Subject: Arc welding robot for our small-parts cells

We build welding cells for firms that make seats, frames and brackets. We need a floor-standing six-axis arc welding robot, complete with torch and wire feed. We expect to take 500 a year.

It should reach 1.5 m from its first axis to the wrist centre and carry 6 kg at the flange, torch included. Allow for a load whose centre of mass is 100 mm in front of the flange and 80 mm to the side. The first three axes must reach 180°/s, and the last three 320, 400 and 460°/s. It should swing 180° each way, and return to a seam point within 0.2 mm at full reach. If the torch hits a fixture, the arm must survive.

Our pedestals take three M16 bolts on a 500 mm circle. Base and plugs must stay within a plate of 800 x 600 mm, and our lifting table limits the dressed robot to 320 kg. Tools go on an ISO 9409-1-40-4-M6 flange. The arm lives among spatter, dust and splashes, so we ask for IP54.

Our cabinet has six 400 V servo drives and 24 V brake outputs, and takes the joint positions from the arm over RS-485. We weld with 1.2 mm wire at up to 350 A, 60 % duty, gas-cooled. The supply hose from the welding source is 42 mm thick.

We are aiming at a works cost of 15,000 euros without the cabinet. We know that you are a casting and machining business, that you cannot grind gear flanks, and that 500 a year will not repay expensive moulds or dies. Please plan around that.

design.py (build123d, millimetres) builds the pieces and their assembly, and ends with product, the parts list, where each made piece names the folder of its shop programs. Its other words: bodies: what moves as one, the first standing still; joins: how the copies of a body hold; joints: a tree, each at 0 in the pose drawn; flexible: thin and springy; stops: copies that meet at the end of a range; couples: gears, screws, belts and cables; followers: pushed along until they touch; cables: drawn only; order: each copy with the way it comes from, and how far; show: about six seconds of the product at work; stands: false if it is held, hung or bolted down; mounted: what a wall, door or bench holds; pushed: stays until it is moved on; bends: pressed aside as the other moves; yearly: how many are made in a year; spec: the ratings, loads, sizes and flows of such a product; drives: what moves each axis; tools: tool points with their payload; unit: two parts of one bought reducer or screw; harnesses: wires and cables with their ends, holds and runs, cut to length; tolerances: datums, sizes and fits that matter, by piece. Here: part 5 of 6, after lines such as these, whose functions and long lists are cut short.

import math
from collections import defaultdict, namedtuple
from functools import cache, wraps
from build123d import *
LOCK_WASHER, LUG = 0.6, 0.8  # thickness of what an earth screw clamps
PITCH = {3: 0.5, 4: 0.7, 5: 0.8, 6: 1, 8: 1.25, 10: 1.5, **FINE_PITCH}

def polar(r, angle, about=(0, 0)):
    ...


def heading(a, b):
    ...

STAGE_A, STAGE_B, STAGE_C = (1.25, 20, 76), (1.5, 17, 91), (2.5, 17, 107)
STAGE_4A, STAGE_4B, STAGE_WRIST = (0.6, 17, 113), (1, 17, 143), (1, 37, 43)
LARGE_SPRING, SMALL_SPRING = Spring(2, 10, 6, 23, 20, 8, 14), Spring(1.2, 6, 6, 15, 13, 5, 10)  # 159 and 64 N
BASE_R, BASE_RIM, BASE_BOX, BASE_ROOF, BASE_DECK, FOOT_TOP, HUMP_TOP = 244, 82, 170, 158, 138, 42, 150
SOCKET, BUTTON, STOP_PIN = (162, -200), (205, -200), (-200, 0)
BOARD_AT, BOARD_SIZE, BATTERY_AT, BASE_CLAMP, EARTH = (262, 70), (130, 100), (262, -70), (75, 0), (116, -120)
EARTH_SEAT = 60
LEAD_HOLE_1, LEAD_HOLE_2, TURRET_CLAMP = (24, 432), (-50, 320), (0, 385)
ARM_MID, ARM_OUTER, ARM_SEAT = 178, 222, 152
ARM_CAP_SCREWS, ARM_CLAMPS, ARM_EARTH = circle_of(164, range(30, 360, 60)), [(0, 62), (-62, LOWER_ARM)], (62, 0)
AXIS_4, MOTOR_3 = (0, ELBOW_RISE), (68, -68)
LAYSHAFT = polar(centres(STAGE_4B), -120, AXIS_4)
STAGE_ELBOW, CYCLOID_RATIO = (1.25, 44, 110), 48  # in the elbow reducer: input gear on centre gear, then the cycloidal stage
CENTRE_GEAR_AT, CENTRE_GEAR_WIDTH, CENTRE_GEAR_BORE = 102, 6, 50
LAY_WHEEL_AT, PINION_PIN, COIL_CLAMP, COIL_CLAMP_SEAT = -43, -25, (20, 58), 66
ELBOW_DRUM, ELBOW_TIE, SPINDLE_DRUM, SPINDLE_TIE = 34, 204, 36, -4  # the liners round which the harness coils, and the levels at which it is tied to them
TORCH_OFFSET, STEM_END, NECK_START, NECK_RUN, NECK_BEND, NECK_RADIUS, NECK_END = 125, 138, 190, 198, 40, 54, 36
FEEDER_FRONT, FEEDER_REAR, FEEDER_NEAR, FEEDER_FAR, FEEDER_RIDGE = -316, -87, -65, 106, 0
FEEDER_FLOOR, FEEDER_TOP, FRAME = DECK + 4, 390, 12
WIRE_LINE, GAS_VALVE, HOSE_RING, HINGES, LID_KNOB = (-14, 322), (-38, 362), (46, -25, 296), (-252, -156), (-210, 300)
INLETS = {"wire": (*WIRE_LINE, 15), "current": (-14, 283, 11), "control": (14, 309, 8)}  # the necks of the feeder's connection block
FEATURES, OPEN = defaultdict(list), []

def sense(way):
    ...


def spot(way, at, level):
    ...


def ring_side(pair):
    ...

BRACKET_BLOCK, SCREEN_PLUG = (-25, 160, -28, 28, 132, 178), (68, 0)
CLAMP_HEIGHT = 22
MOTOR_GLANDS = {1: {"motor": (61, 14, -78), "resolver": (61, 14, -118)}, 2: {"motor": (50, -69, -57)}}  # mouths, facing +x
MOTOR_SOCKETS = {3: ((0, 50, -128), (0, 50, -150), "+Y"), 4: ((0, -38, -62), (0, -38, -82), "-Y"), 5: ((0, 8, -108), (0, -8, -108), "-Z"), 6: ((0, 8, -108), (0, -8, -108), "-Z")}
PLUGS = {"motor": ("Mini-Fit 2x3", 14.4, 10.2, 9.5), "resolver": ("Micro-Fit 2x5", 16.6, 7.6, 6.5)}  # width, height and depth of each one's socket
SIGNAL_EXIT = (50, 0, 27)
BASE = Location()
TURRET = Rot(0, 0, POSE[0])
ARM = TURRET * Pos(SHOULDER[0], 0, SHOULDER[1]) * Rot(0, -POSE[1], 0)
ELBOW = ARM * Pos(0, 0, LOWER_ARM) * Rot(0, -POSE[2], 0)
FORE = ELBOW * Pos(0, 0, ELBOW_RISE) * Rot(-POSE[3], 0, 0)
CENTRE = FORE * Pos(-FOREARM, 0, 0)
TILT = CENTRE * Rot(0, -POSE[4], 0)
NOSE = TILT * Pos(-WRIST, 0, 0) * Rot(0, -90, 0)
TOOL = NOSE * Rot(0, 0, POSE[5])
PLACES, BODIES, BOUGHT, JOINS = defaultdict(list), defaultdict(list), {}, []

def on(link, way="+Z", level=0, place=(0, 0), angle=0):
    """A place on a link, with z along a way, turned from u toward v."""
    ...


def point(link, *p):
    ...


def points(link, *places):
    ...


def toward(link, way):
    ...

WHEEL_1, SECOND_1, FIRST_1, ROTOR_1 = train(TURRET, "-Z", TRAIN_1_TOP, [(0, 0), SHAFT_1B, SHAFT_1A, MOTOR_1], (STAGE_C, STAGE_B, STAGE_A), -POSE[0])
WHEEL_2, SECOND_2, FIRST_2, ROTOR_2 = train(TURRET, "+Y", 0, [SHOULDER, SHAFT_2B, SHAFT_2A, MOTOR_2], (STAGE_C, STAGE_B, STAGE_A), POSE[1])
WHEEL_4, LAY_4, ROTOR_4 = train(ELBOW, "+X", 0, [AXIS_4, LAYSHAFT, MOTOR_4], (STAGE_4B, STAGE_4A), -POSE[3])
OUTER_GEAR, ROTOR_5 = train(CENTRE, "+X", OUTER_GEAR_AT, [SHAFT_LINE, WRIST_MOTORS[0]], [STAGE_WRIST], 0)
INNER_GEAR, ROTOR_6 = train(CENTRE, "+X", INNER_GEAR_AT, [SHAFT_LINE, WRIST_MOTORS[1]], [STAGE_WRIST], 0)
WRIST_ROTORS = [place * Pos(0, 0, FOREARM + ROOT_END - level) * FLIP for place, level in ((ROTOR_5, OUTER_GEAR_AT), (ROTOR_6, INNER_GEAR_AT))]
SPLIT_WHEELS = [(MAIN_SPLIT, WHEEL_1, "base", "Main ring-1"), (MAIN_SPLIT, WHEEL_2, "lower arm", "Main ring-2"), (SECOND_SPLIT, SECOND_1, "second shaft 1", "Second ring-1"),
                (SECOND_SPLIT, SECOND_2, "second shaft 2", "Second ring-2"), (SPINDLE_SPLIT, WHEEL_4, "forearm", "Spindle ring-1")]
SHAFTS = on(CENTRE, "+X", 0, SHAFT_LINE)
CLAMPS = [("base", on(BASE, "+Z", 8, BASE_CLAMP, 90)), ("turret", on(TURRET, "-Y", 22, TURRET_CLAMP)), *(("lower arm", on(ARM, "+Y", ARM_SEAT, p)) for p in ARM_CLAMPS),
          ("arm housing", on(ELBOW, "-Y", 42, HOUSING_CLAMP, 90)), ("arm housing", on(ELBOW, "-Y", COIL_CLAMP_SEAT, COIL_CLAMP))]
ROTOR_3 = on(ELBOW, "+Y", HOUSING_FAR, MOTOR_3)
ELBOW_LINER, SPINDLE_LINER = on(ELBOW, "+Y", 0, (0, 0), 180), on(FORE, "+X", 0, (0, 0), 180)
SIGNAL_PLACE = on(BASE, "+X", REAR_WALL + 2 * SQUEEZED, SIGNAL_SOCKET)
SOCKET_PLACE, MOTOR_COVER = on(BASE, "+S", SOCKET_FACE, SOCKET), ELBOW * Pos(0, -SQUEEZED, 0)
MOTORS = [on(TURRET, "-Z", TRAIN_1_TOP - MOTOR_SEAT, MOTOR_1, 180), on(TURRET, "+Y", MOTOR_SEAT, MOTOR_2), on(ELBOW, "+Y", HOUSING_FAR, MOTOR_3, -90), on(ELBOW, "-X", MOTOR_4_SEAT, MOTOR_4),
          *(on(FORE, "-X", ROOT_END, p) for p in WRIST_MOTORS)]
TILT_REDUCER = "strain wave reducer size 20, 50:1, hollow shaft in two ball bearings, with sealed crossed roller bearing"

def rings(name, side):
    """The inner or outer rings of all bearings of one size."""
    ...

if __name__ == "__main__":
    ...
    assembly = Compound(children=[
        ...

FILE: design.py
        *rings("Bearing 6802", "outer"),  # Bearing 6802 outer ring
    ])


# ---- Product ----
ORANGE, BLACK = "#f2500f paint", "black plastic"
# The aluminium castings come from the foundry in temper T6, and the 42CrMo4 bar quenched and tempered
IRON, DUCTILE, ALLOY, GEAR_STEEL, BAR_ALLOY = "cast iron", "ductile iron", "aluminium A356", "case-hardening steel 16MnCr5", "aluminium 6061-T6"
MADE = [
    (IRON, ORANGE, ["Base", "Turret", "Gear pan"]),
    (DUCTILE, ORANGE, ["Gear cover", "Lower arm"]),
    (ALLOY, ORANGE, ["Teardrop cover", "Arm housing", "Motor cover", "Front cover", "Forearm root", "Forearm", "Wrist housing", "Tilt housing"]),
    (BAR_ALLOY, ORANGE, ["Motor plate", "Wrist cap", "Nose"]),
    (BAR_ALLOY, "aluminium", ["Adapter", "Torch bracket", "Bearing sleeve"]),
    (GEAR_STEEL, "steel", ["Main wheel", "Second shaft", "Second wheel", "First shaft", "First wheel", "Motor pinion", "Spindle wheel", "Layshaft", "Lay wheel", "Roll pinion", "Wrist gear", "Inner shaft gear", "Outer shaft gear"]),
    ("alloy steel 42CrMo4", "steel", ["Hub", "Spindle", "Outer shaft", "Cross shaft", "Tool shaft", "Tool flange"]),
    ("alloy steel 42CrMo4", "blackened steel", ["Elbow stop pin"]),
    ("hardened shaft steel", "steel", ["Inner shaft"]),
    ("alloy steel 42CrMo4", ORANGE, ["Swing stop pin"]),
    ("mild steel S235", ORANGE, ["Base cover", "Connector plate"]),
    ("mild steel S235", "black paint", ["Button plate"]),
    ("stainless steel 304", "stainless steel", ["Strut", "Shoulder shim", "Clamp ring", "Bearing retainer"]),
    ("aluminium 5052-H32", ORANGE, ["Bottom plate", "Arm cap", "Hatch"]),
    ("aluminium 5052-H32", "aluminium", ["Feeder plate"]),
    ("aluminium 5052-H32", "white paint", ["Feeder case"]),
    ("aluminium 6063-T6", "aluminium", ["Rail"]),
    ("acetal (POM)", BLACK, ["Insulating plate", "Hub liner", "Elbow liner", "Spindle liner"]),
    ("PA12", BLACK, ["Front frame", "Rear frame", "Hose ring", "Hose ring cap"]),
    ("PC", "#2a2628 plastic", ["Feeder lid"]),
    ("rubber NBR", "black rubber", ["Connector gasket", "Base cover gasket", "Motor cover gasket"]),
    ("FR4", "green plastic", ["Measurement board"]),
    (GEAR_STEEL, "steel", ["Main ring", "Second ring", "Spindle ring"]),
    ("spring steel", "steel", ["Large gear spring", "Small gear spring"]),
    ("alloy steel 42CrMo4", "steel", ["Hub end ring", "Hub collar"]),
    ("stainless steel 304", "stainless steel", ["Tool shaft shim"]),
    ("aluminium 5052-H32", ORANGE, ["Round tag", "Oblong tag"]),
]
SERVO = "AC servo motor {} 400 V 6000 rpm with resolver and 24 V holding brake {} N m"
OIL_TIGHT = ", oil-tight flange with shaft seal"
ELBOW_REDUCER = "hollow cycloidal reducer size 27C, 120:1, 265 N m, with main bearing, seal and motor flange"
TOOL_REDUCER = "strain wave reducer size 17, 50:1, with crossed roller bearing and input hub for a 7 mm shaft with a flat"
SENSOR = "torch collision sensor 24 V with three switches in series"
UNITS = [  # what is bought, and its parts: name, material, finish, grams
    ("crossed roller bearing RU178, 115 x 240 x 28", [("Main bearing inner", "steel", "steel", 2800), ("Main bearing outer", "steel", "steel", 4000)]),
    (SERVO.format("1.5 kW 4.8 N m", 9) + OIL_TIGHT, [("Swing motor", "aluminium", "#c8351a paint", 4300), ("Swing rotor", "steel", "steel", 1500)]),
    (SERVO.format("2 kW 6.4 N m", 12) + OIL_TIGHT, [("Shoulder motor", "aluminium", ORANGE, 4800), ("Shoulder rotor", "steel", "steel", 1700)]),
    (SERVO.format("750 W 2.6 N m", 3.8) + OIL_TIGHT, [("Elbow motor", "aluminium", "black paint", 2300), ("Elbow rotor", "steel", "steel", 1000)]),
    (SERVO.format("400 W 1.27 N m", 1.5) + ", shaft bored and cross-drilled", [("Roll motor", "aluminium", "black paint", 1100), ("Roll rotor", "steel", "steel", 450)]),
    (SERVO.format("200 W 0.7 N m", 1.3) + ", shaft with keyway", [("Wrist motor", "aluminium", "black paint", 750), ("Wrist rotor", "steel", "steel", 330)]),
    (ELBOW_REDUCER, [("Elbow reducer case", "steel", ORANGE, 4800), ("Elbow reducer output", "steel", "steel", 2780), ("Elbow centre gear", "steel", "steel", 580), ("Elbow input gear", "steel", "steel", 160)]),
    (TILT_REDUCER, [("Tilt reducer case", "steel", "steel", 340), ("Tilt reducer output", "steel", "steel", 420), ("Tilt wave generator", "steel", "steel", 130)]),
    (TOOL_REDUCER, [("Tool reducer case", "steel", "steel", 330), ("Tool reducer output", "steel", "steel", 220), ("Tool wave generator", "steel", "steel", 130)]),
    ("radial lip seal 60 x 80 x 8", [("Small hub seal", "rubber NBR", "black rubber", 30)]),
    ("radial lip seal 110 x 130 x 8", [("Large hub seal", "rubber NBR", "black rubber", 55)]),
    ("radial lip seal 80 x 100 x 10", [("End ring seal", "rubber NBR", "black rubber", 50)]),
    ("radial lip seal 130 x 150 x 10", [("Collar seal", "rubber NBR", "black rubber", 80)]),
    ("radial lip seal 19 x 35 x 7, FKM, fitted by the motor's maker", [("Motor seal", "rubber FKM", "black rubber", 10)]),
    ("radial lip seal 80 x 92 x 6", [("Spindle seal", "rubber NBR", "black rubber", 18)]),
    ("radial lip seal 17 x 35 x 7", [("Shaft seal", "rubber NBR", "black rubber", 9)]),
    ("slim lip seal G 8 x 12 x 3", [("Inner shaft seal", "rubber NBR", "black rubber", 1)]),
    ("slim lip seal G 50 x 58 x 4", [("Flange seal", "rubber NBR", "black rubber", 5)]),
    ("wiper seal 240 x 252 x 7", [("Main bearing seal", "rubber NBR", "black rubber", 50)]),
    ("grease nipple DIN 71412 M6", [("Grease nipple", "steel", "zinc steel", 3)]),
    ("diamond locating pin 8 x 20, hardened", [("Large diamond pin", "steel", "steel", 6)]),
    ("diamond locating pin 5 x 16, hardened", [("Diamond pin", "steel", "steel", 2)]),
    ("spring pin ISO 8752 8 x 14", [("Large ring pin", "spring steel", "blackened steel", 3.4)]),
    ("spring pin ISO 8752 5 x 10", [("Small ring pin", "spring steel", "blackened steel", 1)]),
    ("spring pin ISO 8752 3 x 14", [("Pinion pin", "spring steel", "blackened steel", 0.5)]),
    ("parallel key DIN 6885 A 6 x 6 x 14", [("Elbow motor key", "steel C45", "steel", 3.6)]),
    ("parallel key DIN 6885 A 3 x 3 x 20", [("Motor key", "steel C45", "steel", 1.4)]),
    ("parallel key DIN 6885 A 3 x 3 x 10", [("Outer shaft key", "steel C45", "steel", 0.7)]),
    ("parallel key DIN 6885 A 2 x 2 x 8", [("Inner shaft key", "steel C45", "steel", 0.25)]),
    ("circlip DIN 471 15 x 1", [("Circlip", "spring steel", "blackened steel", 0.8)]),
    ("circlip without lugs, snap ring WR 80", [("Snap ring", "spring steel", "blackened steel", 11)]),
    ("serrated lock washer DIN 6798 A 5.3", [("Earth washer", "spring steel", "zinc steel", 0.3)]),
    ("wrapped PTFE-lined bush 8 x 10 x 8", [("Shaft bush", "phosphor bronze", "bronze", 2)]),

    ("lapped mitre gear, module 1.25, 25 teeth, case-hardened", [("Large mitre gear", GEAR_STEEL, "steel", 30)]),
    ("lapped mitre gear, module 1, 20 teeth, case-hardened", [("Small mitre gear", GEAR_STEEL, "steel", 9)]),
    ("screw plug DIN 908 M12x1.5 with sealing ring", [("Screw plug", "steel", ORANGE, 14)]),
    ("magnetic screw plug DIN 908 M12x1.5 with sealing ring", [("Oil plug", "steel", "blackened steel", 14)]),
    ("vented screw plug M12x1.5 with membrane and sealing ring", [("Breather plug", "steel", ORANGE, 13)]),
    ("polyurethane stop buffer 50 x 45 with M10 stud, 90 Shore A", [("Shoulder buffer", "TPU", "black rubber", 140)]),
    ("rubber disc 22 x 6.3, 50 Shore A", [("Stop pin cushion", "rubber NBR", "black rubber", 3)]),
    ("polyurethane buffer sleeve 20 x 40 x 20, 90 Shore A", [("Elbow buffer", "TPU", "black rubber", 23)]),
    ("shim ring DIN 988 15 x 21, chosen to set the mitre gears' play", [("Shaft shim", "steel", "steel", 0.6)]),
    ("shim ring DIN 988 6 x 12, chosen to set the mitre gears' play", [("Mitre shim", "steel", "steel", 0.3)]),
    ("slit cable grommet 20 / 7.5", [("Long grommet", "rubber NBR", "black rubber", 8)]),
    ("slit cable grommet 18 / 8.5", [("Short grommet", "rubber NBR", "black rubber", 3)]),
    ("insulating flanged bush for M5", [("Insulating bush", "PA6-GF30", BLACK, 0.5)]),
    ("neck liner 1.5 x 4 for 1.2 mm wire", [("Neck liner", "steel", "steel", 22)]),
    ("hinged rubber-lined cable clamp 18 with M6 stud", [("Large cable clamp", "PA6", BLACK, 14)]),
    ("hinged rubber-lined cable clamp 14 with M6 stud", [("Cable clamp", "PA6", BLACK, 14)]),
    ("hinged rubber-lined cable clamp 10 with M6 stud", [("Small cable clamp", "PA6", BLACK, 12)]),
    ("hexagon spacer M3 x 10, male and female", [("Spacer", "brass C360", "brass", 2)]),
    ("rubber plug for 10 mm holes", [("Access plug", "rubber NBR", "black rubber", 0.6)]),
    ("blanking plug 16", [("Blanking plug", "rubber NBR", "black rubber", 5)]),
    ("slit cable grommet 52 / 10", [("Root grommet", "rubber NBR", "black rubber", 28)]),
    ("slot nut M8 for 8 mm slots", [("Slot nut", "steel", "zinc steel", 11)]),
    ("heavy-duty connector size 10 B, 42 contacts 10 A 400 V, housing and hood", [("Base socket", "aluminium", "grey paint", 180), ("Cable hood", "aluminium", "grey paint", 260)]),
    ("screened signal connector M23, 6 contacts: panel socket M16x1.5 with lead, and angled plug", [("Signal socket", "brass C360", "chrome", 45), ("Signal plug", "zinc", "black paint", 110)]),
    ("rubber sealing washer 16 x 24 x 2", [("Signal socket seal", "rubber NBR", "black rubber", 0.7)]),
    ("panel push button 16 mm, 24 V 5 A", [("Brake button", "stainless steel 304", "stainless steel", 20)]),
    ("panel nut M16x1", [("Button nut", "brass C360", "chrome", 3)]),
    ("lithium backup battery pack 7.2 V 17 Ah with fuse and protection diode", [("Battery", "ABS", "blue plastic", 210)]),
    ("four-roll wire drive 42 V 100 W with insulated connection block and central torch socket",
     [("Wire drive", "aluminium", "dark grey paint", 2800), ("Connection block", "PA6-GF30", BLACK, 100)]),
    ("central torch plug 350 A with union nut", [("Torch plug", "PA6", BLACK, 200)]),
    ("gas solenoid valve 24 V, G1/4", [("Gas valve", "brass C360", "brass", 90)]),
    ("quick coupling G1/4", [("Gas coupling", "brass C360", "brass", 60)]),
    ("flat knob 36, M4", [("Lid knob", "PA6", BLACK, 9)]),
    ("butt hinge 28 x 24, tapped M3", [("Fixed hinge leaf", "zinc", "black paint", 7), ("Lid hinge leaf", "zinc", "black paint", 5)]),
    (SENSOR, [("Sensor body", "aluminium", "black paint", 330), ("Sensor ring", "aluminium", "aluminium", 120), ("Sensor bellows", "PA6", "black rubber", 150),
              ("Sensor cone", "aluminium", "aluminium", 220), ("Sensor stem", "aluminium", "black paint", 40)]),
    ("robot torch cable end 350 A with insulated barrel and keyed neck socket", [("Torch boot", "PA6-GF30", BLACK, 190), ("Torch body", "brass C360", "brass", 200), ("Thread ring", "aluminium", "aluminium", 18)]),
    ("robot torch neck 350 A, 40 degrees, gas-cooled, keyed, with union nut M36x1.5, tip holder and gas nozzle",
     [("Torch neck", "stainless steel 304", "stainless steel", 150), ("Neck insulation", "PTFE", "white plastic", 28), ("Neck conductor", "copper", "copper", 200), ("Torch nut", "aluminium", "aluminium", 70),
      ("Tip holder", "brass C360", "brass", 30), ("Nozzle insulator", "ceramic", "black paint", 18), ("Gas nozzle", "copper", "copper", 75)]),
    ("earthing plug with M5 stud", [("Screen plug", "brass C360", "black paint", 10)]),
    ("contact tip M6, 1.2 mm wire", [("Contact tip", "copper", "copper", 13)]),
]
DOWELS = {"Large dowel": "8x20", "Hub dowel": "8x20", "Dowel": "5x16", "Short dowel": "5x12", "Long dowel": "5x24", "Flange pin": "6x16", "Pivot pin": "10x50"}
PAINTED = ["Base cover screw", "Connector plate screw", "Pan screw", "Gear cover screw", "Stop block screw", "Teardrop screw", "Teardrop notch screw", "Teardrop boss screw", "Swing motor screw", "Shoulder motor screw", "Arm cap screw",
           "Reducer screw", "Motor cover screw", "Root screw", "Forearm screw", "Hatch screw", "Puller hole screw", "Nose screw", "Front cover screw", "Wrist screw", "Oil screw", "Wrist cap screw"]


def thread(male, d, pitch, a, b):
    return {"male": male, "d": d, "pitch": pitch, "from": list(a), "to": list(b)}


def stud(d, length):
    return [thread(True, d, PITCH[d], (0, 0, 0), (0, 0, -length))]


THREADS = {"Screw plug": stud(12, 10.5), "Oil plug": stud(12, 10.5), "Breather plug": stud(12, 10.5),
           "Signal socket": stud(16, 15) + [thread(True, 23, 1, (0, 0, 14), (0, 0, 5))], "Signal plug": [thread(False, 23, 1, (0, 0, 5), (0, 0, 14))],
           "Large cable clamp": stud(6, 7), "Cable clamp": stud(6, 7), "Small cable clamp": stud(6, 7), "Contact tip": stud(6, 8),
           "Shoulder buffer": stud(10, 20), "Grease nipple": stud(6, 5.5), "Screen plug": stud(5, 6),
           "Spacer": stud(3, 4) + [thread(False, 3, 0.5, (0, 0, 10), (0, 0, 3))],
           "Brake button": [thread(True, 16, 1, (0, 0, 0), (0, 0, -12))], "Button nut": [thread(False, 16, 1, (0, 0, -3), (0, 0, -6))],
           "Gas valve": [thread(True, 13, 1.337, (0, 0, 10), (0, 0, -2))], "Gas coupling": [thread(False, 13, 1.337, (0, 0, 0), (0, 0, 11))],
           "Wire drive": [thread(True, 30, 2, (FEEDER_FRONT - 12, *WIRE_LINE), (FEEDER_FRONT - 1, *WIRE_LINE))], "Torch plug": [thread(False, 30, 2, (0, 0, 0), (0, 0, 10))],
           "Thread ring": [thread(True, 36, 1.5, (0, 0, 26), (0, 0, 0))], "Torch nut": [thread(False, 36, 1.5, (0, 0, 179), (0, 0, 206))],
           **{name: [thread(False, 3, 0.5, (u, v, -3), (u, v, 0)) for u in (-8, 8)] for name, v in (("Fixed hinge leaf", 8), ("Lid hinge leaf", -7))}}


def folder(name):
    return name.lower().replace(" ", "_")


def threads(name):
    tapped = [thread(False, f["d"], PITCH[f["d"]], spot(f["way"], p, f["level"]), spot(f["way"], p, f["level"] - sense(f["way"]) * f["depth"]))
              for f in FEATURES["make_" + folder(name)] if f["kind"] == "tap" for p in f["places"]]
    listed = tapped + THREADS.get(name, [])
    return {"threads": listed} if listed else {}


def located(name, position, *ways):
    """The dowel holes and bearing seats of one side are finished in one set-up."""
    return [{"at": [round(v, 3) for v in spot(f["way"], p, f["level"] - sense(f["way"]) * min(f["depth"] / 2, 14))], "size": "H7", "position": position}
            for f in FEATURES["make_" + folder(name)] if (f["kind"] == "ream" or f.get("fit")) and f["way"] in ways for p in f["places"]]


def copies(*names):
    """A name without a number stands for all copies of that piece."""
    return [copy for name in names for copy in ([f"{name}-{k + 1}" for k in range(len(PLACES[name]))] if name in PLACES else [name])]


def put(link, way, travel, *names):
    return {"put": copies(*names), "from": toward(link, way), "travel": travel}


def lead_in(link, moves, *names):
    """Several straight moves, from the place outward."""
    return {"put": copies(*names), "path": [[travel * v for v in toward(link, way)] for way, travel in moves.items()]}


def drive_in(name, travel=30):
    """Screws, plugs and pins come in along their own axis."""
    kind, _, number = name.partition("-")
    return put(PLACES[kind][int(number or 1) - 1] if kind in PLACES else BASE, "+Z", travel, name)


def each(name, *numbers):
    return [drive_in(f"{name}-{k}") for k in numbers]


def bearing(link, way, travel, size, number=1):
    return put(link, way, travel, f"Bearing {size} inner ring-{number}", f"Bearing {size} outer ring-{number}")


def group(name, first, *steps):
    return {"group": name, "steps": [{"put": copies(*first.split(", "))}, *steps]}


def split_wheel(ring):
    """The springs are laid into the wheel's pockets, and the ring with its pins goes over them."""
    k = [entry[3] for entry in SPLIT_WHEELS].index(ring)
    pair, place = SPLIT_WHEELS[k][:2]
    before = sum(other.count for other, *_ in SPLIT_WHEELS[:k] if other.spring == pair.spring)
    size, numbers, way = "Large" if pair.spring == LARGE_SPRING else "Small", range(before + 1, before + pair.count + 1), ring_side(pair)
    return [put(place, way, 20, *(f"{size} gear spring-{n}" for n in numbers)),
            group(f"ring {k + 1}", ring, put(place, way, 20, *(f"{size} ring pin-{n}" for n in numbers))), put(place, way, 50, f"@ring {k + 1}")]


def outer_rings(way, travel, number):
    """The outer rings of a gear train's two shafts, with their rollers, are pressed into the bare casting."""
    return [put(TURRET, way, travel, f"Bearing {size} outer ring-{number}") for size in ("NJ202", "NJ205")]


def gear_train(k, way):
    """Shafts and wheels of axis 1 or 2 go into the turret from its open side.
    Their roller bearings part: each shaft gets its inner rings on the press table, and then slides into the rollers without force."""
    back = ("+" if way[0] == "-" else "-") + way[1]
    inner_rings = lambda size: [put(TURRET, side, 20, f"Bearing {size} inner ring-{n}") for side, n in ((back, 2 * k - 1), (way, 2 * k))]
    return [*outer_rings(way, 80, 2 * k - 1),
            group(f"first shaft {k}", f"First shaft-{k}", put(TURRET, back, 40, f"First wheel-{k}"), *inner_rings("NJ202")), put(TURRET, way, 80, f"@first shaft {k}"),
            group(f"hub {k}", f"Main wheel-{k}", *split_wheel(f"Main ring-{k}"), put(TURRET, way, 80, f"Hub-{k}"), put(TURRET, back, 125, f"Hub liner-{k}")), put(TURRET, way, 120, f"@hub {k}"),
            group(f"second shaft {k}", f"Second wheel-{k}", *split_wheel(f"Second ring-{k}"), put(TURRET, back, 40, f"Second shaft-{k}"), *inner_rings("NJ205")),
            put(TURRET, way, 110, f"@second shaft {k}")]


def wrist_motor(k):
    """It gets its gear on the bench, and goes onto the motor plate with it."""
    return [group(f"motor {k + 4}", f"Wrist motor-{k}, Wrist rotor-{k}", put(WRIST_ROTORS[k - 1], "+X", 10, f"Motor key-{k}"), put(FORE, "-X", 30, f"Wrist gear-{k}"), drive_in(f"Gear set screw-{k}", 15)),
            put(FORE, "+X", 40, f"@motor {k + 4}")]


# Gear housings, motor flanges and the covers that have no gasket are closed with flange sealant
# Every screw but the earth screws gets medium thread lock, which also seals the through holes
# Axes 1 and 2 and the wrist run in oil; the spur gears of axes 4, 5 and 6 are greased for life, and the main bearing through its nipple
# Axis 1 is filled by dipstick to 44 below its filler, so that its upper bearings stand in oil, and axis 2 up to its level plug
# Wheels are warmed to 150 C at most, which is below their temper, and shrunk onto shafts that are chilled in liquid nitrogen
# Mitre gears are pressed on the bench with the shaft's end on the press table; the wrist's spur gears are keyed, and go on and off by hand
# The dowels at the reducers are pressed into lower arm, tilt housing and tool flange, and slide into the reducers, whose bearings take no pressing force
# The maker of motors 1 and 2 presses their pinions on, with the rear cover off and the shaft's end on the press table
# A split wheel's ring meshes first; turning the pinion then winds the springs by less than a tooth, until the wheel's teeth slide in
# The gearbox is built upside down in a turning stand; the base is lowered onto it over two guide studs in the hub, bolted from above, and the whole is turned over
ORDER = [
    {"put": ["Base-1"]}, drive_in("Stop pin cushion", 70), drive_in("Swing stop pin", 60), drive_in("Pivot pin", 50), drive_in("Main bearing seal"), drive_in("Hub dowel-1"),
    drive_in("Blanking plug"), *each("Sealing screw", 1, 2),
    group("connector", "Connector plate", put(BASE, "+S", 30, "Base socket"), drive_in("Socket screw")), put(BASE, "+S", 20, "Connector gasket"), put(BASE, "+S", 40, "@connector"), drive_in("Connector plate screw"),
    put(BASE, "+Z", 20, "Base cover gasket"), put(BASE, "+Z", 20, "Base cover"), drive_in("Base cover screw"), put(BASE, "+Z", 10, "Round tag", "Oblong tag"),
    drive_in("Signal socket seal"), drive_in("Signal socket"),
    group("gearbox", "Turret",
          *each("Large dowel", 1, 2), *each("Large diamond pin", 1, 2), drive_in("Long grommet", 40), drive_in("Short grommet"),
          put(TURRET, "-Z", 100, "Small hub seal-1"), *gear_train(1, "-Z"),
          group("pan", "Gear pan", put(TURRET, "+Z", 30, "Large hub seal-1"), *outer_rings("+Z", 30, 2), drive_in("Grease nipple")),
          put(TURRET, "-Z", 60, "@pan"), drive_in("Pan screw", 40), put(TURRET, "-Z", 40, "Main bearing inner", "Main bearing outer"), drive_in("Outer ring screw", 45),
          *gear_train(2, "+Y"), group("gear cover", "Gear cover", *outer_rings("-Y", 30, 4)),
          put(TURRET, "+Y", 70, "@gear cover"), drive_in("Gear cover screw", 45), drive_in("Stop block screw", 100),
          bearing(TURRET, "+Y", 50, 32922), put(TURRET, "+Y", 30, "Hub collar"), put(TURRET, "+Y", 30, "Collar seal"),
          bearing(TURRET, "-Y", 120, 32012), put(TURRET, "-Y", 100, "Shoulder shim"), put(TURRET, "-Y", 100, "Hub end ring"), drive_in("End ring screw", 110), put(TURRET, "-Y", 100, "End ring seal"),
          *each("Shoulder buffer", 1, 2), *each("Oil plug", 1, 2, 3, 4), *each("Breather plug", 1, 2)),
    put(BASE, "+Z", 80, "@gearbox"), drive_in("Inner ring screw", 40), drive_in("Base hub screw", 105),
    group("motor 1", "Swing motor, Swing rotor", drive_in("Motor seal-1", 40), put(TURRET, "-Z", 30, "Motor pinion-1")), put(TURRET, "+Z", 90, "@motor 1"), drive_in("Swing motor screw"),
    group("motor 2", "Shoulder motor, Shoulder rotor", drive_in("Motor seal-2", 40), put(TURRET, "+Y", 30, "Motor pinion-2")), put(TURRET, "-Y", 280, "@motor 2"), drive_in("Shoulder motor screw"),
    group("arm", "Lower arm", *each("Sealing screw", 3, 4, 5, 6), *each("Hub dowel", 2, 3)), put(ARM, "+Y", 50, "@arm"),
    drive_in("Shoulder hub screw", 160), drive_in("Large cable clamp-2", 110), drive_in("Cable clamp-1", 80), drive_in("Cable clamp-2", 80),
    group("elbow", "Arm housing",
          drive_in("Dowel-1"), drive_in("Diamond pin-1"), drive_in("Elbow stop pin", 50), drive_in("Elbow buffer"), drive_in("Cable clamp-3", 150), drive_in("Small cable clamp", 175),
          put(ELBOW, "+Y", 30, "Elbow liner"), put(ELBOW, "+Y", 140, "Elbow reducer case", "Elbow reducer output", "Elbow centre gear"), drive_in("Reducer screw", 35),
          group("motor 3", "Elbow motor, Elbow rotor", drive_in("Motor seal-3", 40), put(ROTOR_3, "+X", 15, "Elbow motor key"), put(ROTOR_3, "+Z", 25, "Elbow input gear"), drive_in("Input gear set screw", 15)),
          put(ELBOW, "-Y", 210, "@motor 3"), drive_in("Elbow motor screw", 200),
          group("motor 4", "Roll motor, Roll rotor", put(ELBOW, "-X", 20, "Roll pinion"), drive_in("Pinion pin")),  # the shaft lies in a vee block for this
          lead_in(ELBOW, {"+X": 31.5, "-Y": 90}, "@motor 4"),
          drive_in("Roll motor screw", 175), drive_in("Access plug"),
          put(ELBOW, "-X", 60, "Spindle seal-2"),
          group("front cover", "Front cover", put(ELBOW, "-X", 20, "Spindle seal-1"), bearing(ELBOW, "+X", 20, "RB7013"), drive_in("Clamp ring"), drive_in("Clamp ring screw"),
                group("roll gears", "Spindle wheel", drive_in("Dowel-4"), *split_wheel("Spindle ring-1"), drive_in("Snap ring", 40), drive_in("Spindle liner", 60),
                      group("layshaft", "Layshaft", put(ELBOW, "+X", 30, "Lay wheel"), bearing(ELBOW, "+X", 20, 608), bearing(ELBOW, "-X", 20, 6001)),
                      put(on(ELBOW, "+X", angle=heading(AXIS_4, LAYSHAFT)), "+X", 30, "@layshaft")),
                put(ELBOW, "+X", 20, "@roll gears")),  # they go in meshed, since the wheel overhangs the layshaft's front bearing
          put(ELBOW, "-X", 100, "@front cover"), drive_in("Front cover screw", 50),
          group("spindle", "Spindle", drive_in("Dowel-5")), put(ELBOW, "-X", 30, "@spindle"), drive_in("Spindle screw", 45)),
    put(ELBOW, "-Y", 110, "@elbow"), drive_in("Elbow screw", 110), put(FORE, "-X", 30, "Forearm root"), drive_in("Root screw"), drive_in("Inner root screw", 180), drive_in("Long dowel"), *each("Sealing screw", 7, 8),
    {"put": ["Root grommet-1"], "path": [[20 * v for v in toward(FORE, "-X")], [43 * v for v in toward(FORE, "-Y")], [170 * v for v in toward(FORE, "-X")]]},
    group("forearm", "Wrist housing",
          *each("Dowel", 2, 3),
          group("tilt reducer", "Tilt reducer case, Tilt reducer output, Tilt wave generator, Bearing 6802 inner ring, Bearing 6802 outer ring",
                put(FORE, "-Y", 20, "Large mitre gear-2"), bearing(FORE, "+Y", 20, 688),
                group("cross shaft", "Cross shaft", put(FORE, "-Y", 20, "Small mitre gear-2")), put(FORE, "-Y", 60, "@cross shaft"),
                put(FORE, "+Y", 20, "Mitre shim-3"), put(FORE, "+Y", 20, "Small mitre gear-3")),
          put(FORE, "+Y", 70, "@tilt reducer"), drive_in("Tilt reducer screw"), put(FORE, "-Y", 20, "Mitre shim-2"),
          group("wrist cap", "Wrist cap", bearing(FORE, "+Y", 20, 696, 2)), put(FORE, "-Y", 30, "@wrist cap"), drive_in("Wrist cap screw"), drive_in("Puller hole screw"), *each("Oil screw", 1, 2),
          group("wrist shafts", "Outer shaft", put(FORE, "-X", 20, "Shaft bush"), bearing(FORE, "-X", 30, 6202), put(FORE, "-X", 20, "Large mitre gear-1"),
                group("inner shaft", "Inner shaft", put(FORE, "-X", 20, "Small mitre gear-1")), put(FORE, "-X", 370, "@inner shaft"), put(FORE, "+X", 30, "Inner shaft seal")),
          put(FORE, "+X", 120, "@wrist shafts"), put(FORE, "+X", 280, "Shaft seal"),
          put(FORE, "+X", 270, "Forearm"), lead_in(FORE, {"+X": 36, "-Y": 30}, "Wrist screw-1", "Wrist screw-2"), lead_in(FORE, {"+X": 36, "+Y": 30}, "Wrist screw-3", "Wrist screw-4"),
          put(FORE, "+X", 40, "Shaft shim"), bearing(FORE, "+X", 40, 6902), drive_in("Bearing retainer", 40), drive_in("Retainer screw", 35),
          lead_in(SHAFTS, {"+X": 4, "+Z": 35}, "Outer shaft key"), put(FORE, "+X", 35, "Outer shaft gear"), put(FORE, "+X", 30, "Circlip"),
          lead_in(SHAFTS, {"+X": 4, "+Z": 20}, "Inner shaft key"), put(FORE, "+X", 30, "Inner shaft gear"), put(FORE, "+X", 20, "Mitre shim-1"),
          group("wrist motors", "Motor plate", bearing(FORE, "-X", 30, 696), *wrist_motor(1), *wrist_motor(2), drive_in("Wrist motor screw", 110)),
          put(FORE, "+X", 40, "@wrist motors")),
    put(FORE, "-X", 110, "@forearm"), lead_in(FORE, {"-X": 31, "-Y": 30}, "Forearm screw-1", "Forearm screw-2"), lead_in(FORE, {"-X": 31, "+Y": 30}, "Forearm screw-3", "Forearm screw-4"),
    group("tilt", "Tilt housing", drive_in("Short dowel"),
          group("tool shaft", "Tool shaft", bearing(TILT, "+X", 30, 638), put(TILT, "+X", 20, "Small mitre gear-4"), put(TILT, "-X", 150, "Bearing sleeve"), bearing(TILT, "-X", 40, 638, 2)),
          put(TILT, "-X", 150, "Tool shaft shim-1"), put(TILT, "-X", 150, "@tool shaft"), put(TILT, "-X", 30, "Tool shaft shim-2"),
          put(TILT, "-X", 30, "Tool reducer case", "Tool reducer output", "Tool wave generator"),
          put(TILT, "-X", 50, "Nose"), drive_in("Nose screw", 55), put(TILT, "-X", 20, "Flange seal"),
          group("tool flange", "Tool flange", drive_in("Diamond pin-2"), drive_in("Flange pin")), put(TILT, "-X", 20, "@tool flange"), drive_in("Flange screw")),
    put(TILT, "+Y", 30, "@tilt"), drive_in("Tilt screw", 50),
    group("button", "Button plate", put(BASE, "+Z", 40, "Brake button"), put(BASE, "-Z", 40, "Button nut")), put(BASE, "+Z", 32, "@button"), drive_in("Button plate screw", 15),
    group("bottom", "Bottom plate", drive_in("Spacer"), put(BASE, "+Z", 20, "Measurement board"), drive_in("Board screw"), put(BASE, "+Z", 20, "Battery"), drive_in("Battery screw"),
          drive_in("Large cable clamp-1"), drive_in("Clamp nut")),
    drive_in("Earth washer-1", 65), drive_in("Earth screw-1", 75), drive_in("Earth washer-2", 85), drive_in("Earth screw-2", 85),
    put(BASE, "-Z", 60, "@bottom"), drive_in("Bottom screw", 15), put(FORE, "-Z", 20, "Hatch"), drive_in("Hatch screw"),
    put(TURRET, "-Y", 140, "Teardrop cover"), drive_in("Teardrop screw"), drive_in("Teardrop notch screw"), drive_in("Teardrop boss screw"), *each("Screw plug", 1, 2, 3),
    put(ARM, "+Y", 20, "Arm cap"), drive_in("Arm cap screw"), put(ELBOW, "-Y", 40, "Motor cover gasket"), put(ELBOW, "-Y", 40, "Motor cover"),
    drive_in("Motor cover screw", 75), drive_in("Screw plug-4"), put(BASE, "+S", 30, "Cable hood"), drive_in("Signal plug"),
    put(ELBOW, "+X", 30, "Strut"), drive_in("Strut foot screw"),
    group("mount", "Rail", put(ELBOW, "+X", 280, "Slot nut-1"), put(ELBOW, "+X", 160, "Slot nut-2"), put(ELBOW, "+X", 130, "Slot nut-3"), put(ELBOW, "+Z", 40, "Feeder plate"), drive_in("Feeder plate screw"),
          put(ELBOW, "+Z", 20, "Hose ring"), drive_in("Hose ring screw"),
          group("case", "Feeder case",
                group("lid", "Feeder lid", drive_in("Lid knob"), drive_in("Knob screw"), put(ELBOW, "+Y", 20, "Strike washer"),
                      *(put(ELBOW, "+Z", 20, f"Fixed hinge leaf-{k}", f"Lid hinge leaf-{k}") for k in (1, 2)), drive_in("Lid hinge screw")),
                put(ELBOW, "+Z", 30, "@lid"), drive_in("Case hinge screw", 150)),
          put(ELBOW, "+Z", 20, "@case"), put(ELBOW, "-X", 220, "Insulating plate"), put(ELBOW, "-X", 280, "Wire drive", "Connection block"),
          *(lead_in(ELBOW, {"+Z": 12, way: 60}, f"Insulating bush-{k}", f"Insulating bush-{k + 1}") for way, k in (("-X", 1), ("+X", 3))), drive_in("Wire drive screw", 35),
          *(lead_in(ELBOW, {"+Z": 12, way: 60}, f"Wire drive nut-{k}", f"Wire drive nut-{k + 1}") for way, k in (("-X", 1), ("+X", 3))),
          group("front frame", "Front frame", put(ELBOW, "-Y", 20, "Lid magnet-1")), put(ELBOW, "-X", 50, "@front frame"),
          group("rear frame", "Rear frame", put(ELBOW, "-Y", 20, "Lid magnet-2"), put(ELBOW, "-X", 50, "Gas valve"), put(ELBOW, "+X", 40, "Gas coupling")), put(ELBOW, "+X", 45, "@rear frame"), drive_in("Frame screw")),
    put(ELBOW, "+Z", 40, "@mount"), drive_in("Rail screw", 65), drive_in("Strut head screw"), put(ELBOW, "-X", 20, "Torch plug"), put(ELBOW, "+Z", 20, "Hose ring cap"), drive_in("Ring cap screw", 50),
    put(TOOL, "+Z", 20, "Adapter"), drive_in("Adapter screw", 35), put(TOOL, "+Z", 25, "Sensor body", "Sensor ring", "Sensor bellows", "Sensor cone", "Sensor stem"),
    *(drive_in(f"Sensor screw-{k}", 16) for k in (1, 2, 3, 4)), put(TOOL, "+Z", 15, "Torch bracket"), drive_in("Bracket screw", 45),
    put(TOOL, "-Z", 65, "Torch boot", "Torch body", "Thread ring"), drive_in("Pinch screw"), drive_in("Screen plug", 15),
    group("neck", "Torch neck, Neck insulation, Neck conductor, Torch nut, Tip holder, Nozzle insulator, Gas nozzle",
          drive_in("Contact tip", 50), {"put": ["Neck liner-1"], "in_place": "threaded"}),  # the liner bends as it is pushed in
    put(TOOL, "+Z", 75, "@neck"),
]


def hinge(name, parent, child, place, **more):
    return {"name": name, "type": "hinge", "on": parent, "moves": child, "at": point(place, 0, 0, 0), "axis": toward(place, "+Z"), **more}


LINKS = ["base", "turret", "lower arm", "arm housing", "forearm", "tilt", "flange"]
AXES = [Pos(0, 0, 170), on(ARM, "-Y", 80), on(ELBOW, "-Y", 115), on(FORE, "-X", -50), on(TILT, "-Y", -35), NOSE * Pos(0, 0, -30)]
GEARS = [  # each shaft, the body that carries it, its place, what it follows, the ratio, its gear and that gear's mate
    ("second shaft 1", "turret", SECOND_1 * Pos(0, 0, 80), "axis 1", -STAGE_C[2] / STAGE_C[1], "Second shaft-1", "Main wheel-1"),
    ("first shaft 1", "turret", FIRST_1 * Pos(0, 0, 80), "second shaft 1", -STAGE_B[2] / STAGE_B[1], "First shaft-1", "Second wheel-1"),
    ("rotor 1", "turret", ROTOR_1, "first shaft 1", -STAGE_A[2] / STAGE_A[1], "Motor pinion-1", "First wheel-1"),
    ("second shaft 2", "turret", SECOND_2 * Pos(0, 0, 80), "axis 2", STAGE_C[2] / STAGE_C[1], "Second shaft-2", "Main wheel-2"),
    ("first shaft 2", "turret", FIRST_2 * Pos(0, 0, 80), "second shaft 2", -STAGE_B[2] / STAGE_B[1], "First shaft-2", "Second wheel-2"),
    ("rotor 2", "turret", ROTOR_2, "first shaft 2", -STAGE_A[2] / STAGE_A[1], "Motor pinion-2", "First wheel-2"),
    ("layshaft", "arm housing", LAY_4 * Pos(0, 0, -50), "axis 4", STAGE_4B[2] / STAGE_4B[1], "Layshaft-1", "Spindle wheel-1"),
    ("rotor 4", "arm housing", ROTOR_4, "layshaft", -STAGE_4A[2] / STAGE_4A[1], "Roll pinion-1", "Lay wheel-1"),
    ("centre gear", "arm housing", on(ELBOW, "+Y", CENTRE_GEAR_AT + CENTRE_GEAR_WIDTH / 2), "axis 3", -CYCLOID_RATIO, "Elbow centre gear-1", "Elbow reducer output-1"),
    ("rotor 3", "arm housing", on(ELBOW, "+Y", 80, MOTOR_3), "centre gear", -STAGE_ELBOW[2] / STAGE_ELBOW[1], "Elbow input gear-1", "Elbow centre gear-1"),
    ("wave generator", "forearm", on(CENTRE, "+Y", -40), "axis 5", 50, "Tilt wave generator-1", "Tilt reducer output-1"),
    ("outer shaft", "forearm", SHAFTS * Pos(0, 0, 30), "wave generator", -1, "Large mitre gear-1", "Large mitre gear-2"),
    ("rotor 5", "forearm", ROTOR_5 * Pos(0, 0, 32), "outer shaft", -STAGE_WRIST[2] / STAGE_WRIST[1], "Wrist gear-1", "Outer shaft gear-1"),
    ("tool shaft", "tilt", on(TILT, "-X", -20), "axis 6", -50, "Tool wave generator-1", "Tool reducer output-1"),
    ("cross shaft", "forearm", on(CENTRE, "-Y", -90), "tool shaft", -1, "Small mitre gear-3", "Small mitre gear-4"),
    ("inner shaft", "forearm", SHAFTS * Pos(0, 0, 371), "cross shaft", -1, "Small mitre gear-1", "Small mitre gear-2"),
    ("rotor 6", "forearm", ROTOR_6 * Pos(0, 0, 20), "inner shaft", -STAGE_WRIST[2] / STAGE_WRIST[1], "Wrist gear-2", "Inner shaft gear-1"),
]
DRIVES = [("Swing motor-1", "Swing rotor-1", 560, 1400, 180), ("Shoulder motor-1", "Shoulder rotor-1", 750, 1400, 180), ("Elbow motor-1", "Elbow rotor-1", 265, 660, 180),
          ("Roll motor-1", "Roll rotor-1", 65, 130, 320), ("Wrist motor-1", "Wrist rotor-1", 25, 56, 400), ("Wrist motor-2", "Wrist rotor-2", 16, 34, 460)]


# ---- Wiring ----
# The controller's cabinet supplies, through the base socket:
#   400 V, three phases and earth for each motor from its own servo drive (motors 1 to 6: 3.2, 4.2, 1.7, 1, 0.6 and 0.6 A, three times that at peak); its stop circuit cuts the drives
#   protective earth, to the socket's housing, the earth screws of base and lower arm, and the screens; the other links are earthed through their motors' frames
#   24 V for each brake from its own relay (0.3 to 0.8 A); the brake button closes their release input
# A screened cable and a socket of their own bring 24 V 0.15 A and the RS-485 line, as two twisted pairs, to the measurement board, which excites and reads the six resolvers.
# The 7.2 V battery keeps its turn counters.
# Each resolver has three twisted, screened pairs, and at motors 3 to 6 a plug of its own; the brake wires, which lie with the phases, are insulated for 600 V as these are.
# The harness is made up on the bench: its plugs pass the liners one by one, the clamps open and the grommets are slit.
# Across the joints its wires lie loose, without braid. They twist along axes 1 and 2; at axes 3 and 4 they lie in a coil round the liner, which winds and unwinds.
# The welding source supplies, through the hose pack, the welding current, 42 V 2.5 A for the wire drive and 24 V for gas valve and collision sensor.
MOTOR_LEADS = [("AWG18", 3.2, 0.8), ("AWG18", 4.2, 0.8), ("AWG20", 1.7, 0.45), ("AWG22", 1, 0.35), ("AWG22", 0.6, 0.3), ("AWG22", 0.6, 0.3)]  # wire, amps of motor and brake
RESOLVER_PAIR = {"kind": "1x2x0.14 screened PTFE robot cable", "d": 2.8}


def end(copy, by, place, at, out, row="+X", **more):
    return {"on": copy, "by": by, "at": point(place, *at), "out": toward(place, out), "row": toward(place, row), **more}


def motor_wires(k):
    size, amps, brake = MOTOR_LEADS[k - 1]
    power = [*((f"{phase}{k}", f"{size} PTFE 600 V black", amps) for phase in "UVW"), ("PE", f"{size} PTFE 600 V green-yellow", 0),
             (f"BRAKE{k}", "AWG24 PTFE 600 V red", brake), (f"BRAKE{k}_0V", "AWG24 PTFE 600 V blue", brake)]
    return [[net, f"socket.{6 * (k - 1) + n}", f"motor {k}.{n}", wire, current] for n, (net, wire, current) in enumerate(power, 1)]


def resolver_pairs(k):
    """Excitation, sine and cosine; each screen is earthed at the board alone. Those of motor 2 share its one gland."""
    plug, first = ("resolvers 1-3", "resolvers 4-6")[k > 3], 9 * ((k - 1) % 3)
    far, skip = ("motor 2", 6) if k == 2 else (f"resolver {k}", 0)
    for n, name in enumerate((f"EXC{1 + (k > 3)}", f"SIN{k}", f"COS{k}")):
        cores = enumerate(((f"{name}_HI", "white", 0.02), (f"{name}_LO", "brown", 0.02), ("PE", "screen", 0)), 3 * n + 1)
        yield {**RESOLVER_PAIR, "from": plug, "to": far, "cores": [[net, str(first + pin), str(skip + pin), colour, amps] for pin, (net, colour, amps) in cores]}


def gland(k, mouth, count):
    x, y, z = mouth
    return end(DRIVES[k - 1][0], "spring", MOTORS[k - 1], mouth, "+X", "+Z", pins={str(n + 1): point(MOTORS[k - 1], x, *polar(4, 360 * n / count, (y, z))) for n in range(count)})


def winding(liner, start, turns, radii, levels):
    """A coil round a liner, eight points a turn, without its two ends; its radii are spread evenly along it."""
    steps = round(8 * abs(turns))
    radius = lambda t: radii[int(t)] + (radii[int(t) + 1] - radii[int(t)]) * (t % 1)
    return [point(liner, *polar(radius(k / steps * (len(radii) - 1)), start + 360 * turns * k / steps), levels[0] + (levels[1] - levels[0]) * k / steps) for k in range(1, steps)]


ARM_HARNESS = {
    "name": "Arm harness", "after": "Button plate screw-1",
    "ends": {
        "socket": end("Base socket-1", "spring", SOCKET_PLACE, (0, 0, -14), "-Z",
                      pins={**{str(n + 1): point(SOCKET_PLACE, 8 * (n // 6) - 24, 4.4 * (n % 6) - 11, -14) for n in range(42)}, "PE": point(SOCKET_PLACE, -29, 0, -14), "PE2": point(SOCKET_PLACE, 29, 0, -14)}),
        "earth": end("Earth screw-1", "ring M5", BASE, (*EARTH, EARTH_SEAT - LOCK_WASHER), (1, 1, 0), "-Z"),
        "arm earth": end("Earth screw-2", "ring M5", ARM, (ARM_EARTH[0], ARM_SEAT + LOCK_WASHER, ARM_EARTH[1]), (-1, 0, 4), "+Y"),
        "button": end("Brake button-1", "lead", Pos(*BUTTON, HUMP_TOP), (0, 0, -27), "-Z", pitch=5),
        **{name: {"board": "Measurement board-1", "ref": f"J{n}", "keyed": "numbered sleeves"} for n, name in enumerate(("resolvers 1-3", "resolvers 4-6"), 2)},
        # The leads of motors 1 and 2 go on through the glands to terminals in the connection boxes; here they end at the glands
        "motor 1": gland(1, MOTOR_GLANDS[1]["motor"], 6), "resolver 1": gland(1, MOTOR_GLANDS[1]["resolver"], 9), "motor 2": gland(2, MOTOR_GLANDS[2]["motor"], 15),
        **{f"{name} {k}": end(DRIVES[k - 1][0], PLUGS[name][0], MOTORS[k - 1], mouth, way, keyed="numbered sleeves and lengths")
           for k, (*mouths, way) in MOTOR_SOCKETS.items() for name, mouth in zip(PLUGS, mouths)},
    },
    "holds": {
        **{f"clamp {k}": {"by": clamp, "at": point(place, 0, 0, CLAMP_HEIGHT), "along": toward(place, "+Y")}
           for k, (clamp, (_, place)) in enumerate(zip(copies("Large cable clamp", "Cable clamp", "Small cable clamp"), CLAMPS), 1)},
        "elbow tie": {"tie": "Elbow liner-1", "at": point(ELBOW_LINER, -ELBOW_DRUM / 2 - 9, 0, ELBOW_TIE), "along": toward(ELBOW_LINER, "+Y")},
        "spindle tie": {"tie": "Spindle liner-1", "at": point(SPINDLE_LINER, -SPINDLE_DRUM / 2 - 5, 0, SPINDLE_TIE), "along": toward(SPINDLE_LINER, "+Y")},
        "base breakout": {"at": [150, 0, 60], "along": [1, 0, 0]},
        "grommet": {"by": "Root grommet-1", "at": point(FORE, -104.5, 0, 0), "along": toward(FORE, "+X")},
        "turret grommet": {"by": "Long grommet-1", "at": point(TURRET, 58, *LEAD_HOLE_1), "along": toward(TURRET, "+X")},
    },
    "runs": [
        {"via": ["socket", 330, [260, -185, 45], [240, -90, 75], "base breakout"], "cover": "braid"}, ["button", 260, [205, -150, 85], "base breakout"],
        ["resolvers 1-3", 135, "base breakout"], ["resolvers 4-6", 105, "base breakout"],
        ["earth", 165, [165, -75, 55], [185, -25, 58], "base breakout"], ["base breakout", 85, "clamp 1"],
        ["clamp 1", 420, [8, 0, 70], [0, 0, 150], [0, 0, 280], "clamp 2"],
        ["clamp 2", 95, point(TURRET, 15, 15, 425), "turret grommet"], *({"via": ["turret grommet", length, name], "cover": "red sleeve"} for name, length in (("motor 1", 95), ("resolver 1", 75))),
        {"via": ["clamp 2", 255, point(TURRET, -25, -25, 420), point(TURRET, -80, -40, 335), point(TURRET, -130, *LEAD_HOLE_2), "motor 2"], "cover": "red sleeve"},
        ["clamp 2", 470, point(TURRET, -40, -25, 455), point(TURRET, -125, -38, 482), point(ARM, 0, 5, 0), point(ARM, 0, 135, 0), "clamp 3"],
        ["clamp 3", 110, "arm earth"], {"via": ["clamp 3", 660, point(ARM, -10, 176, 480), "clamp 4"], "cover": "braid"},
        ["elbow tie", 495, *winding(ELBOW_LINER, 180, -1.3, (26, 52, 62, 64, 64, 64, 62), (ELBOW_TIE, ARM_SEAT + CLAMP_HEIGHT)), "clamp 4"],
        {"via": ["elbow tie", 305, *points(ELBOW_LINER, (-12, -22, 203), (13, -21, 198), (22, -2, 187), (5, 0, 162), (0, 0, 130), (0, 0, 60)), "clamp 5"], "cover": "ties"},
        *(["clamp 5", 188, point(ELBOW, 25, 10, -15), point(ELBOW, -5, -20, -62), f"{name} 3"] for name in PLUGS),
        *(["clamp 5", 150, point(ELBOW, 92, -5, 45), point(ELBOW, 72, -35, 72), f"{name} 4"] for name in PLUGS),
        ["clamp 5", 165, *points(ELBOW, (98, 24, 30), (72, 28, 50), (36, 40, 28)), "clamp 6"],
        ["spindle tie", 665, *winding(SPINDLE_LINER, 180, -3, (23, 32, 33, 33, 33, 33, 33, 36, 44), (SPINDLE_TIE, COIL_CLAMP[0])), "clamp 6"],
        ["spindle tie", 192, *points(SPINDLE_LINER, (-13, -21, -5), (11, -22, -5), (22, -5, -3), (8, 2, -14), (0, 0, -50)), "grommet"],
        *(["grommet", 88, f"{name} {k}"] for k in (5, 6) for name in PLUGS),
    ],
    "wires": [*(wire for k in range(1, 7) for wire in motor_wires(k)), ["PE", "socket.PE", "earth.1", "2.5 mm2 green-yellow"],
              ["PE", "socket.PE2", "arm earth.1", "AWG16 PTFE 600 V green-yellow"],
              *([net, f"socket.{40 + n}", f"button.{n}", "AWG24 PTFE 600 V orange", 0.02] for n, net in enumerate(("RELEASE_24V", "RELEASE"), 1))],
    "cables": [pair for k in range(1, 7) for pair in resolver_pairs(k)],
}
SIGNAL_CORES = (("+24V", "brown", 0.15), ("GND", "white", 0.15), ("RS485_A", "green", 0.05), ("RS485_B", "yellow", 0.05), ("PE", "screen", 0))

SIGNAL_LEAD = {  # its screen earths those of the resolvers, through the socket's shell
    "name": "Signal lead", "after": "Button plate screw-1",
    "ends": {"socket": end("Signal socket-1", "lead", SIGNAL_PLACE, (0, 0, -15), "-Z", "+Y", pitch=2), "board": {"board": "Measurement board-1", "ref": "J1", "fitted_in_place": True}},
    "runs": [["socket", 335, [290, -100, 134], [270, -20, 138], [295, 70, 115], "board"]],
    "cables": [{"kind": "2x2x0.25 screened twisted pair cable", "d": 4.7, "from": "socket", "to": "board", "cores": [[net, str(n), str(n), colour, amps] for n, (net, colour, amps) in enumerate(SIGNAL_CORES, 1)]}],
}
BATTERY_LEAD = {
    "name": "Battery lead", "after": "Battery screw-1",
    "ends": {"battery": end("Battery-1", "lead", Pos(*BATTERY_AT, 8), (0, 33, 28), "+Y", pitch=3), "board": {"board": "Measurement board-1", "ref": "J4"}},
    "runs": [["battery", 110, "board"]],
    "wires": [["VBAT", "battery.1", "board.1", "AWG24 red", 0.1], ["GND", "battery.2", "board.2", "AWG24 black", 0.1]],
}


FLOOR_CABLE = {
    "name": "Floor cable",
    "ends": {"hood": end("Base socket-1", "heavy-duty", SOCKET_PLACE, (58, 0, 70), "+X", "+Y", drawn="Cable hood-1"), "controller": {"by": "open", "at": [910, -250, 11], "out": [-1, 0.1, 0]}},
    "runs": [["hood", 520, [560, -208, 26], [720, -228, 11], "controller"]],
    "cables": [{"kind": "white screened hybrid robot cable", "d": 20, "from": "hood", "to": "controller", "amps": 4.2}],
}
SIGNAL_CABLE = {
    "name": "Signal cable",
    "ends": {"plug": end("Signal socket-1", "M23", SIGNAL_PLACE, SIGNAL_EXIT, "+X", "+Y", drawn="Signal plug-1"), "controller": {"by": "open", "at": [860, 0, 5], "out": [-1, 0.2, 0]}},
    "runs": [["plug", 640, [420, 10, 112], [475, 60, 66], [535, 102, 26], [595, 105, 6], [665, 65, 5], [740, 30, 5], "controller"]],
    "cables": [{"kind": "white screened twisted pair robot cable", "d": 8, "from": "plug", "to": "controller", "amps": 0.15}],
}
SENSOR_COUPLING = (-135, -121, 234)
FEEDER_LEADS = {
    "name": "Feeder leads",
    "ends": {
        "hose pack": {"by": "open", "body": "arm housing", "at": point(ELBOW, HOSE_RING[0] - 18, *HOSE_RING[1:]), "out": toward(ELBOW, "-X")},
        "gas": end("Gas coupling-1", "fitting", ELBOW, (FEEDER_REAR + 31, *GAS_VALVE), "+X", "+Y"),
        **{name: end("Connection block-1", by, ELBOW, (FEEDER_REAR + 16, *INLETS[name][:2]), "+X", "+Y") for name, by in (("wire", "fitting"), ("current", "screw"), ("control", "spring"))},
        "sensor line": {"by": "M8 plug", "body": "arm housing", "at": point(ELBOW, *SENSOR_COUPLING), "out": toward(ELBOW, (2, 1, 2)), "mates": "Sensor extension.coupling"},
    },
    "runs": [*(["hose pack", length, name] for name, length in zip(INLETS, (107, 99, 115))), ["hose pack", 250, *points(ELBOW, (-8, -50, 316), (-32, -60, 352), (-32, -52, 400), (-2, -30, 410), (4, -30, 376)), "gas"],
             ["hose pack", 175, *points(ELBOW, (-30, -85, 300), (-90, -100, 277)), "sensor line"]],
    "cables": [{"kind": "white PU hose", "d": 10, "from": "hose pack", "to": "gas"},
               {"kind": "black wire conduit hose", "d": 10, "from": "hose pack", "to": "wire"},
               {"kind": "black 1x50 welding robot cable", "d": 14, "from": "hose pack", "to": "current", "cores": [["WELD", "5", "1", "black", 270]]},  # 350 A at 60 % duty
               {"kind": "black 4x0.75 robot cable", "d": 7, "from": "hose pack", "to": "control",
                "cores": [[net, str(n), str(n), colour, amps] for n, (net, colour, amps) in enumerate((("FEED", "brown", 2.5), ("FEED_0V", "blue", 2.5), ("GAS", "red", 0.3), ("GAS_0V", "black", 0.3)), 1)]},
               {"kind": "black sensor robot cable", "d": 5, "from": "hose pack", "to": "sensor line", "amps": 0.1}],
}
SENSOR_EXTENSION = {
    "name": "Sensor extension",
    "ends": {"coupling": {"by": "M8 plug", "body": "arm housing", "at": point(ELBOW, *SENSOR_COUPLING), "out": toward(ELBOW, (-2, -1, -2)), "mates": "Feeder leads.sensor line"},
             "plug": end("Torch plug-1", "spring", ELBOW, (FEEDER_FRONT - 46, WIRE_LINE[0] - 22, WIRE_LINE[1]), "-Y")},
    "runs": [["coupling", 375, *points(ELBOW, (-195, -135, 160), (-245, -135, 140), (-290, -125, 175), (-320, -95, 245), (-345, -80, 310)), "plug"]],
    "cables": [{"kind": "black sensor robot cable", "d": 5, "from": "coupling", "to": "plug", "amps": 0.1}],
}
VALVE_LEAD = {
    "name": "Valve lead",
    "ends": {"valve": end("Gas valve-1", "lead", ELBOW, (FEEDER_REAR - FRAME - 15, GAS_VALVE[0], GAS_VALVE[1] - 11), "-Z", pitch=4), "drive": end("Wire drive-1", "spring", ELBOW, (-142, WIRE_LINE[0] + 8, 288), "-Y", pitch=4)},
    "runs": [{"via": ["valve", 90, "drive"], "cover": "twisted"}],
    "wires": [["GAS", "valve.1", "drive.1", "AWG22 red", 0.3], ["GAS_0V", "valve.2", "drive.2", "AWG22 black", 0.3]],
}
GAS_LINE = {
    "name": "Gas line",
    "ends": {"valve": end("Gas valve-1", "fitting", ELBOW, (FEEDER_REAR - FRAME - 27, *GAS_VALVE), "-X", "+Y"), "socket": end("Wire drive-1", "fitting", ELBOW, (-272, GAS_VALVE[0], WIRE_LINE[1]), "+X", "+Y")},
    "runs": [["valve", 160, "socket"]],
    "cables": [{"kind": "blue PU hose", "d": 6, "from": "valve", "to": "socket"}],
}
INCHING_LEAD = {
    "name": "Inching lead",
    "ends": {"plug": end("Torch plug-1", "mould", ELBOW, (FEEDER_FRONT - 32, WIRE_LINE[0] - 21.5, WIRE_LINE[1]), "-Y"),
             "torch cable": {"by": "open", "body": "arm housing", "at": point(ELBOW, -482, -32, 308), "out": toward(ELBOW, (1, -1, -1))}},
    "runs": [["plug", 335, *points(ELBOW, (-335, -80, 320), (-318, -102, 290), (-325, -106, 258), (-365, -104, 245), (-425, -88, 266)), "torch cable"]],
    "cables": [{"kind": "black sensor robot cable", "d": 5, "from": "plug", "to": "torch cable", "amps": 0.1}],
}
SENSOR_LEAD = {
    "name": "Sensor lead",
    "ends": {"sensor": end("Sensor body-1", "mould", TOOL, (72, -16, 14), "+X", "+Y"), "boot": end("Torch boot-1", "mould", TOOL, (TORCH_OFFSET - 23, 0, 90), "-X", "+Y")},
    "runs": [["sensor", 135, *points(TOOL, (88, -20, 32), (70, -20, 55), (62, -12, 80)), "boot"]],
    "cables": [{"kind": "black sensor robot cable", "d": 4, "from": "sensor", "to": "boot", "amps": 0.1}],
}
SCREEN_LEAD = {
    "name": "Screen lead",
    "ends": {"plug": end("Screen plug-1", "mould", TOOL, (*SCREEN_PLUG, 128), "-Z"), "boot": end("Torch boot-1", "mould", TOOL, (TORCH_OFFSET - 23, 0, 98), "-X", "+Y")},
    "runs": [["plug", 52, "boot"]],
    "wires": [["SCREEN", "plug.1", "boot.1", "1.5 mm2 black"]],
}


def trail(*legs):
    """The way of a hose through points on several bodies, each with its heading."""
    way = [(body, p) for body, link, places in legs for p in points(link, *places)]
    return [[body, p, toward(BASE, Vector(b[1]) - Vector(a[1]))] for a, (body, p), b in zip(way[:1] + way[:-1], way, way[1:] + way[-1:])]


def guard(places, turns, r=20):
    """A spring wound round the torch cable."""
    core, steps = Edge.make_spline([Vector(p) for p in places]), 6 * turns
    frames = [Plane(core @ (k / steps), x_dir=(core % (k / steps)).cross(Vector(0, 1, 0)), z_dir=core % (k / steps)) for k in range(steps + 1)]
    return [tuple(frame.from_local_coords(polar(r, 60 * k))) for k, frame in enumerate(frames)]


def coil(outer, inner, z, turns, start=0):
    return [(*polar(outer + (inner - outer) * k / (8 * turns), start - 45 * k, HOSE_COIL), z) for k in range(8 * turns + 1)]


# The two ready-made hose packs carry welding current, wire, gas and signals to the feeder and on to the torch. They hang free outside and don't follow
# the axes' whole ranges, so the controller narrows these while they are fitted; they are drawn only
HOSE_COIL = (95, -590)
TORCH_CABLE_TOP = [(FEEDER_FRONT - 94, *WIRE_LINE), (-487, -17, 322), (-546, -23, 298), (-606, -32, 246)]
TORCH_CABLE_END = [(79, -92, -196), (92, -66, -133), (112, -40, -75), (122, -16, -14), (TORCH_OFFSET, 0, 40), (TORCH_OFFSET, 0, 55)]
HOSES = [
    (34, "black rubber", trail(("arm housing", ELBOW, TORCH_CABLE_TOP), ("forearm", CENTRE, [(-20, -88, 84)]), ("flange", TOOL, TORCH_CABLE_END))),  # torch cable
    (4, "blackened steel", trail(("arm housing", ELBOW, guard(TORCH_CABLE_TOP[1:], 11)))),
    (4, "blackened steel", trail(("flange", TOOL, guard(TORCH_CABLE_END[1:4], 10)))),
    (42, "black rubber", trail(("arm housing", ELBOW, [(HOSE_RING[0] - 18, *HOSE_RING[1:]), HOSE_RING, (90, *HOSE_RING[1:]), (226, -26, 306), (315, -22, 286), (362, -8, 196), (365, 5, 74)]),
                               ("base", BASE, [(670, 55, 745), (600, -20, 550), (520, -130, 380), (465, -245, 240), (445, -365, 110), (415, -505, 40), *coil(300, 210, 22, 2, -20)]))),  # supply hose
    (10, "white plastic", trail(("base", BASE, coil(240, 225, 49, 1, 90)))),  # its gas hose's end
    (12, "black rubber", trail(("base", BASE, coil(180, 105, 7, 5)))),  # its cable's end
]
product = {
    "name": "Six-axis arc welding robot arm",
    "yearly": 500,
    "pieces": {
        **{name: {"folder": folder(name), "material": material, "finish": finish, **threads(name)} for material, finish, names in MADE for name in names},
        **{name: {"bought": bought, "material": material, "finish": finish, "grams": grams, **threads(name), **({"flexible": True} if "circlip" in bought else {})}
           for bought, parts in UNITS for name, material, finish, grams in parts},
        **{name: {**entry, **({"finish": ORANGE} if name in PAINTED else {})} for name, entry in BOUGHT.items()},
        **{name: {"bought": f"ISO2338 {size}"} for name, size in DOWELS.items()},
        "Clamp nut": {"bought": "ISO4035 M6"}, "Wire drive nut": {"bought": "ISO7040 M5"}, "Lid magnet": {"bought": "MAGNET 12x4"}, "Strike washer": {"bought": "ISO7089 M6"},
    },
    "bodies": BODIES,
    "joins": JOINS + [["Torch boot-1", "Torch bracket-1", "clamp"], ["Stop pin cushion-1", "Base-1", "glue"], *([tag, "Base cover-1", "glue"] for tag in copies("Round tag", "Oblong tag")),
                      ["Tool wave generator-1", "Tool shaft-1", "glue"], ["Roll pinion-1", "Roll rotor-1", "glue"],  # retaining compound fills the play at the flat and at the cross pin
                      ["Lid magnet-1", "Front frame-1", "glue"], ["Lid magnet-2", "Rear frame-1", "glue"], *([washer, "Feeder lid-1", "glue"] for washer in copies("Strike washer"))],
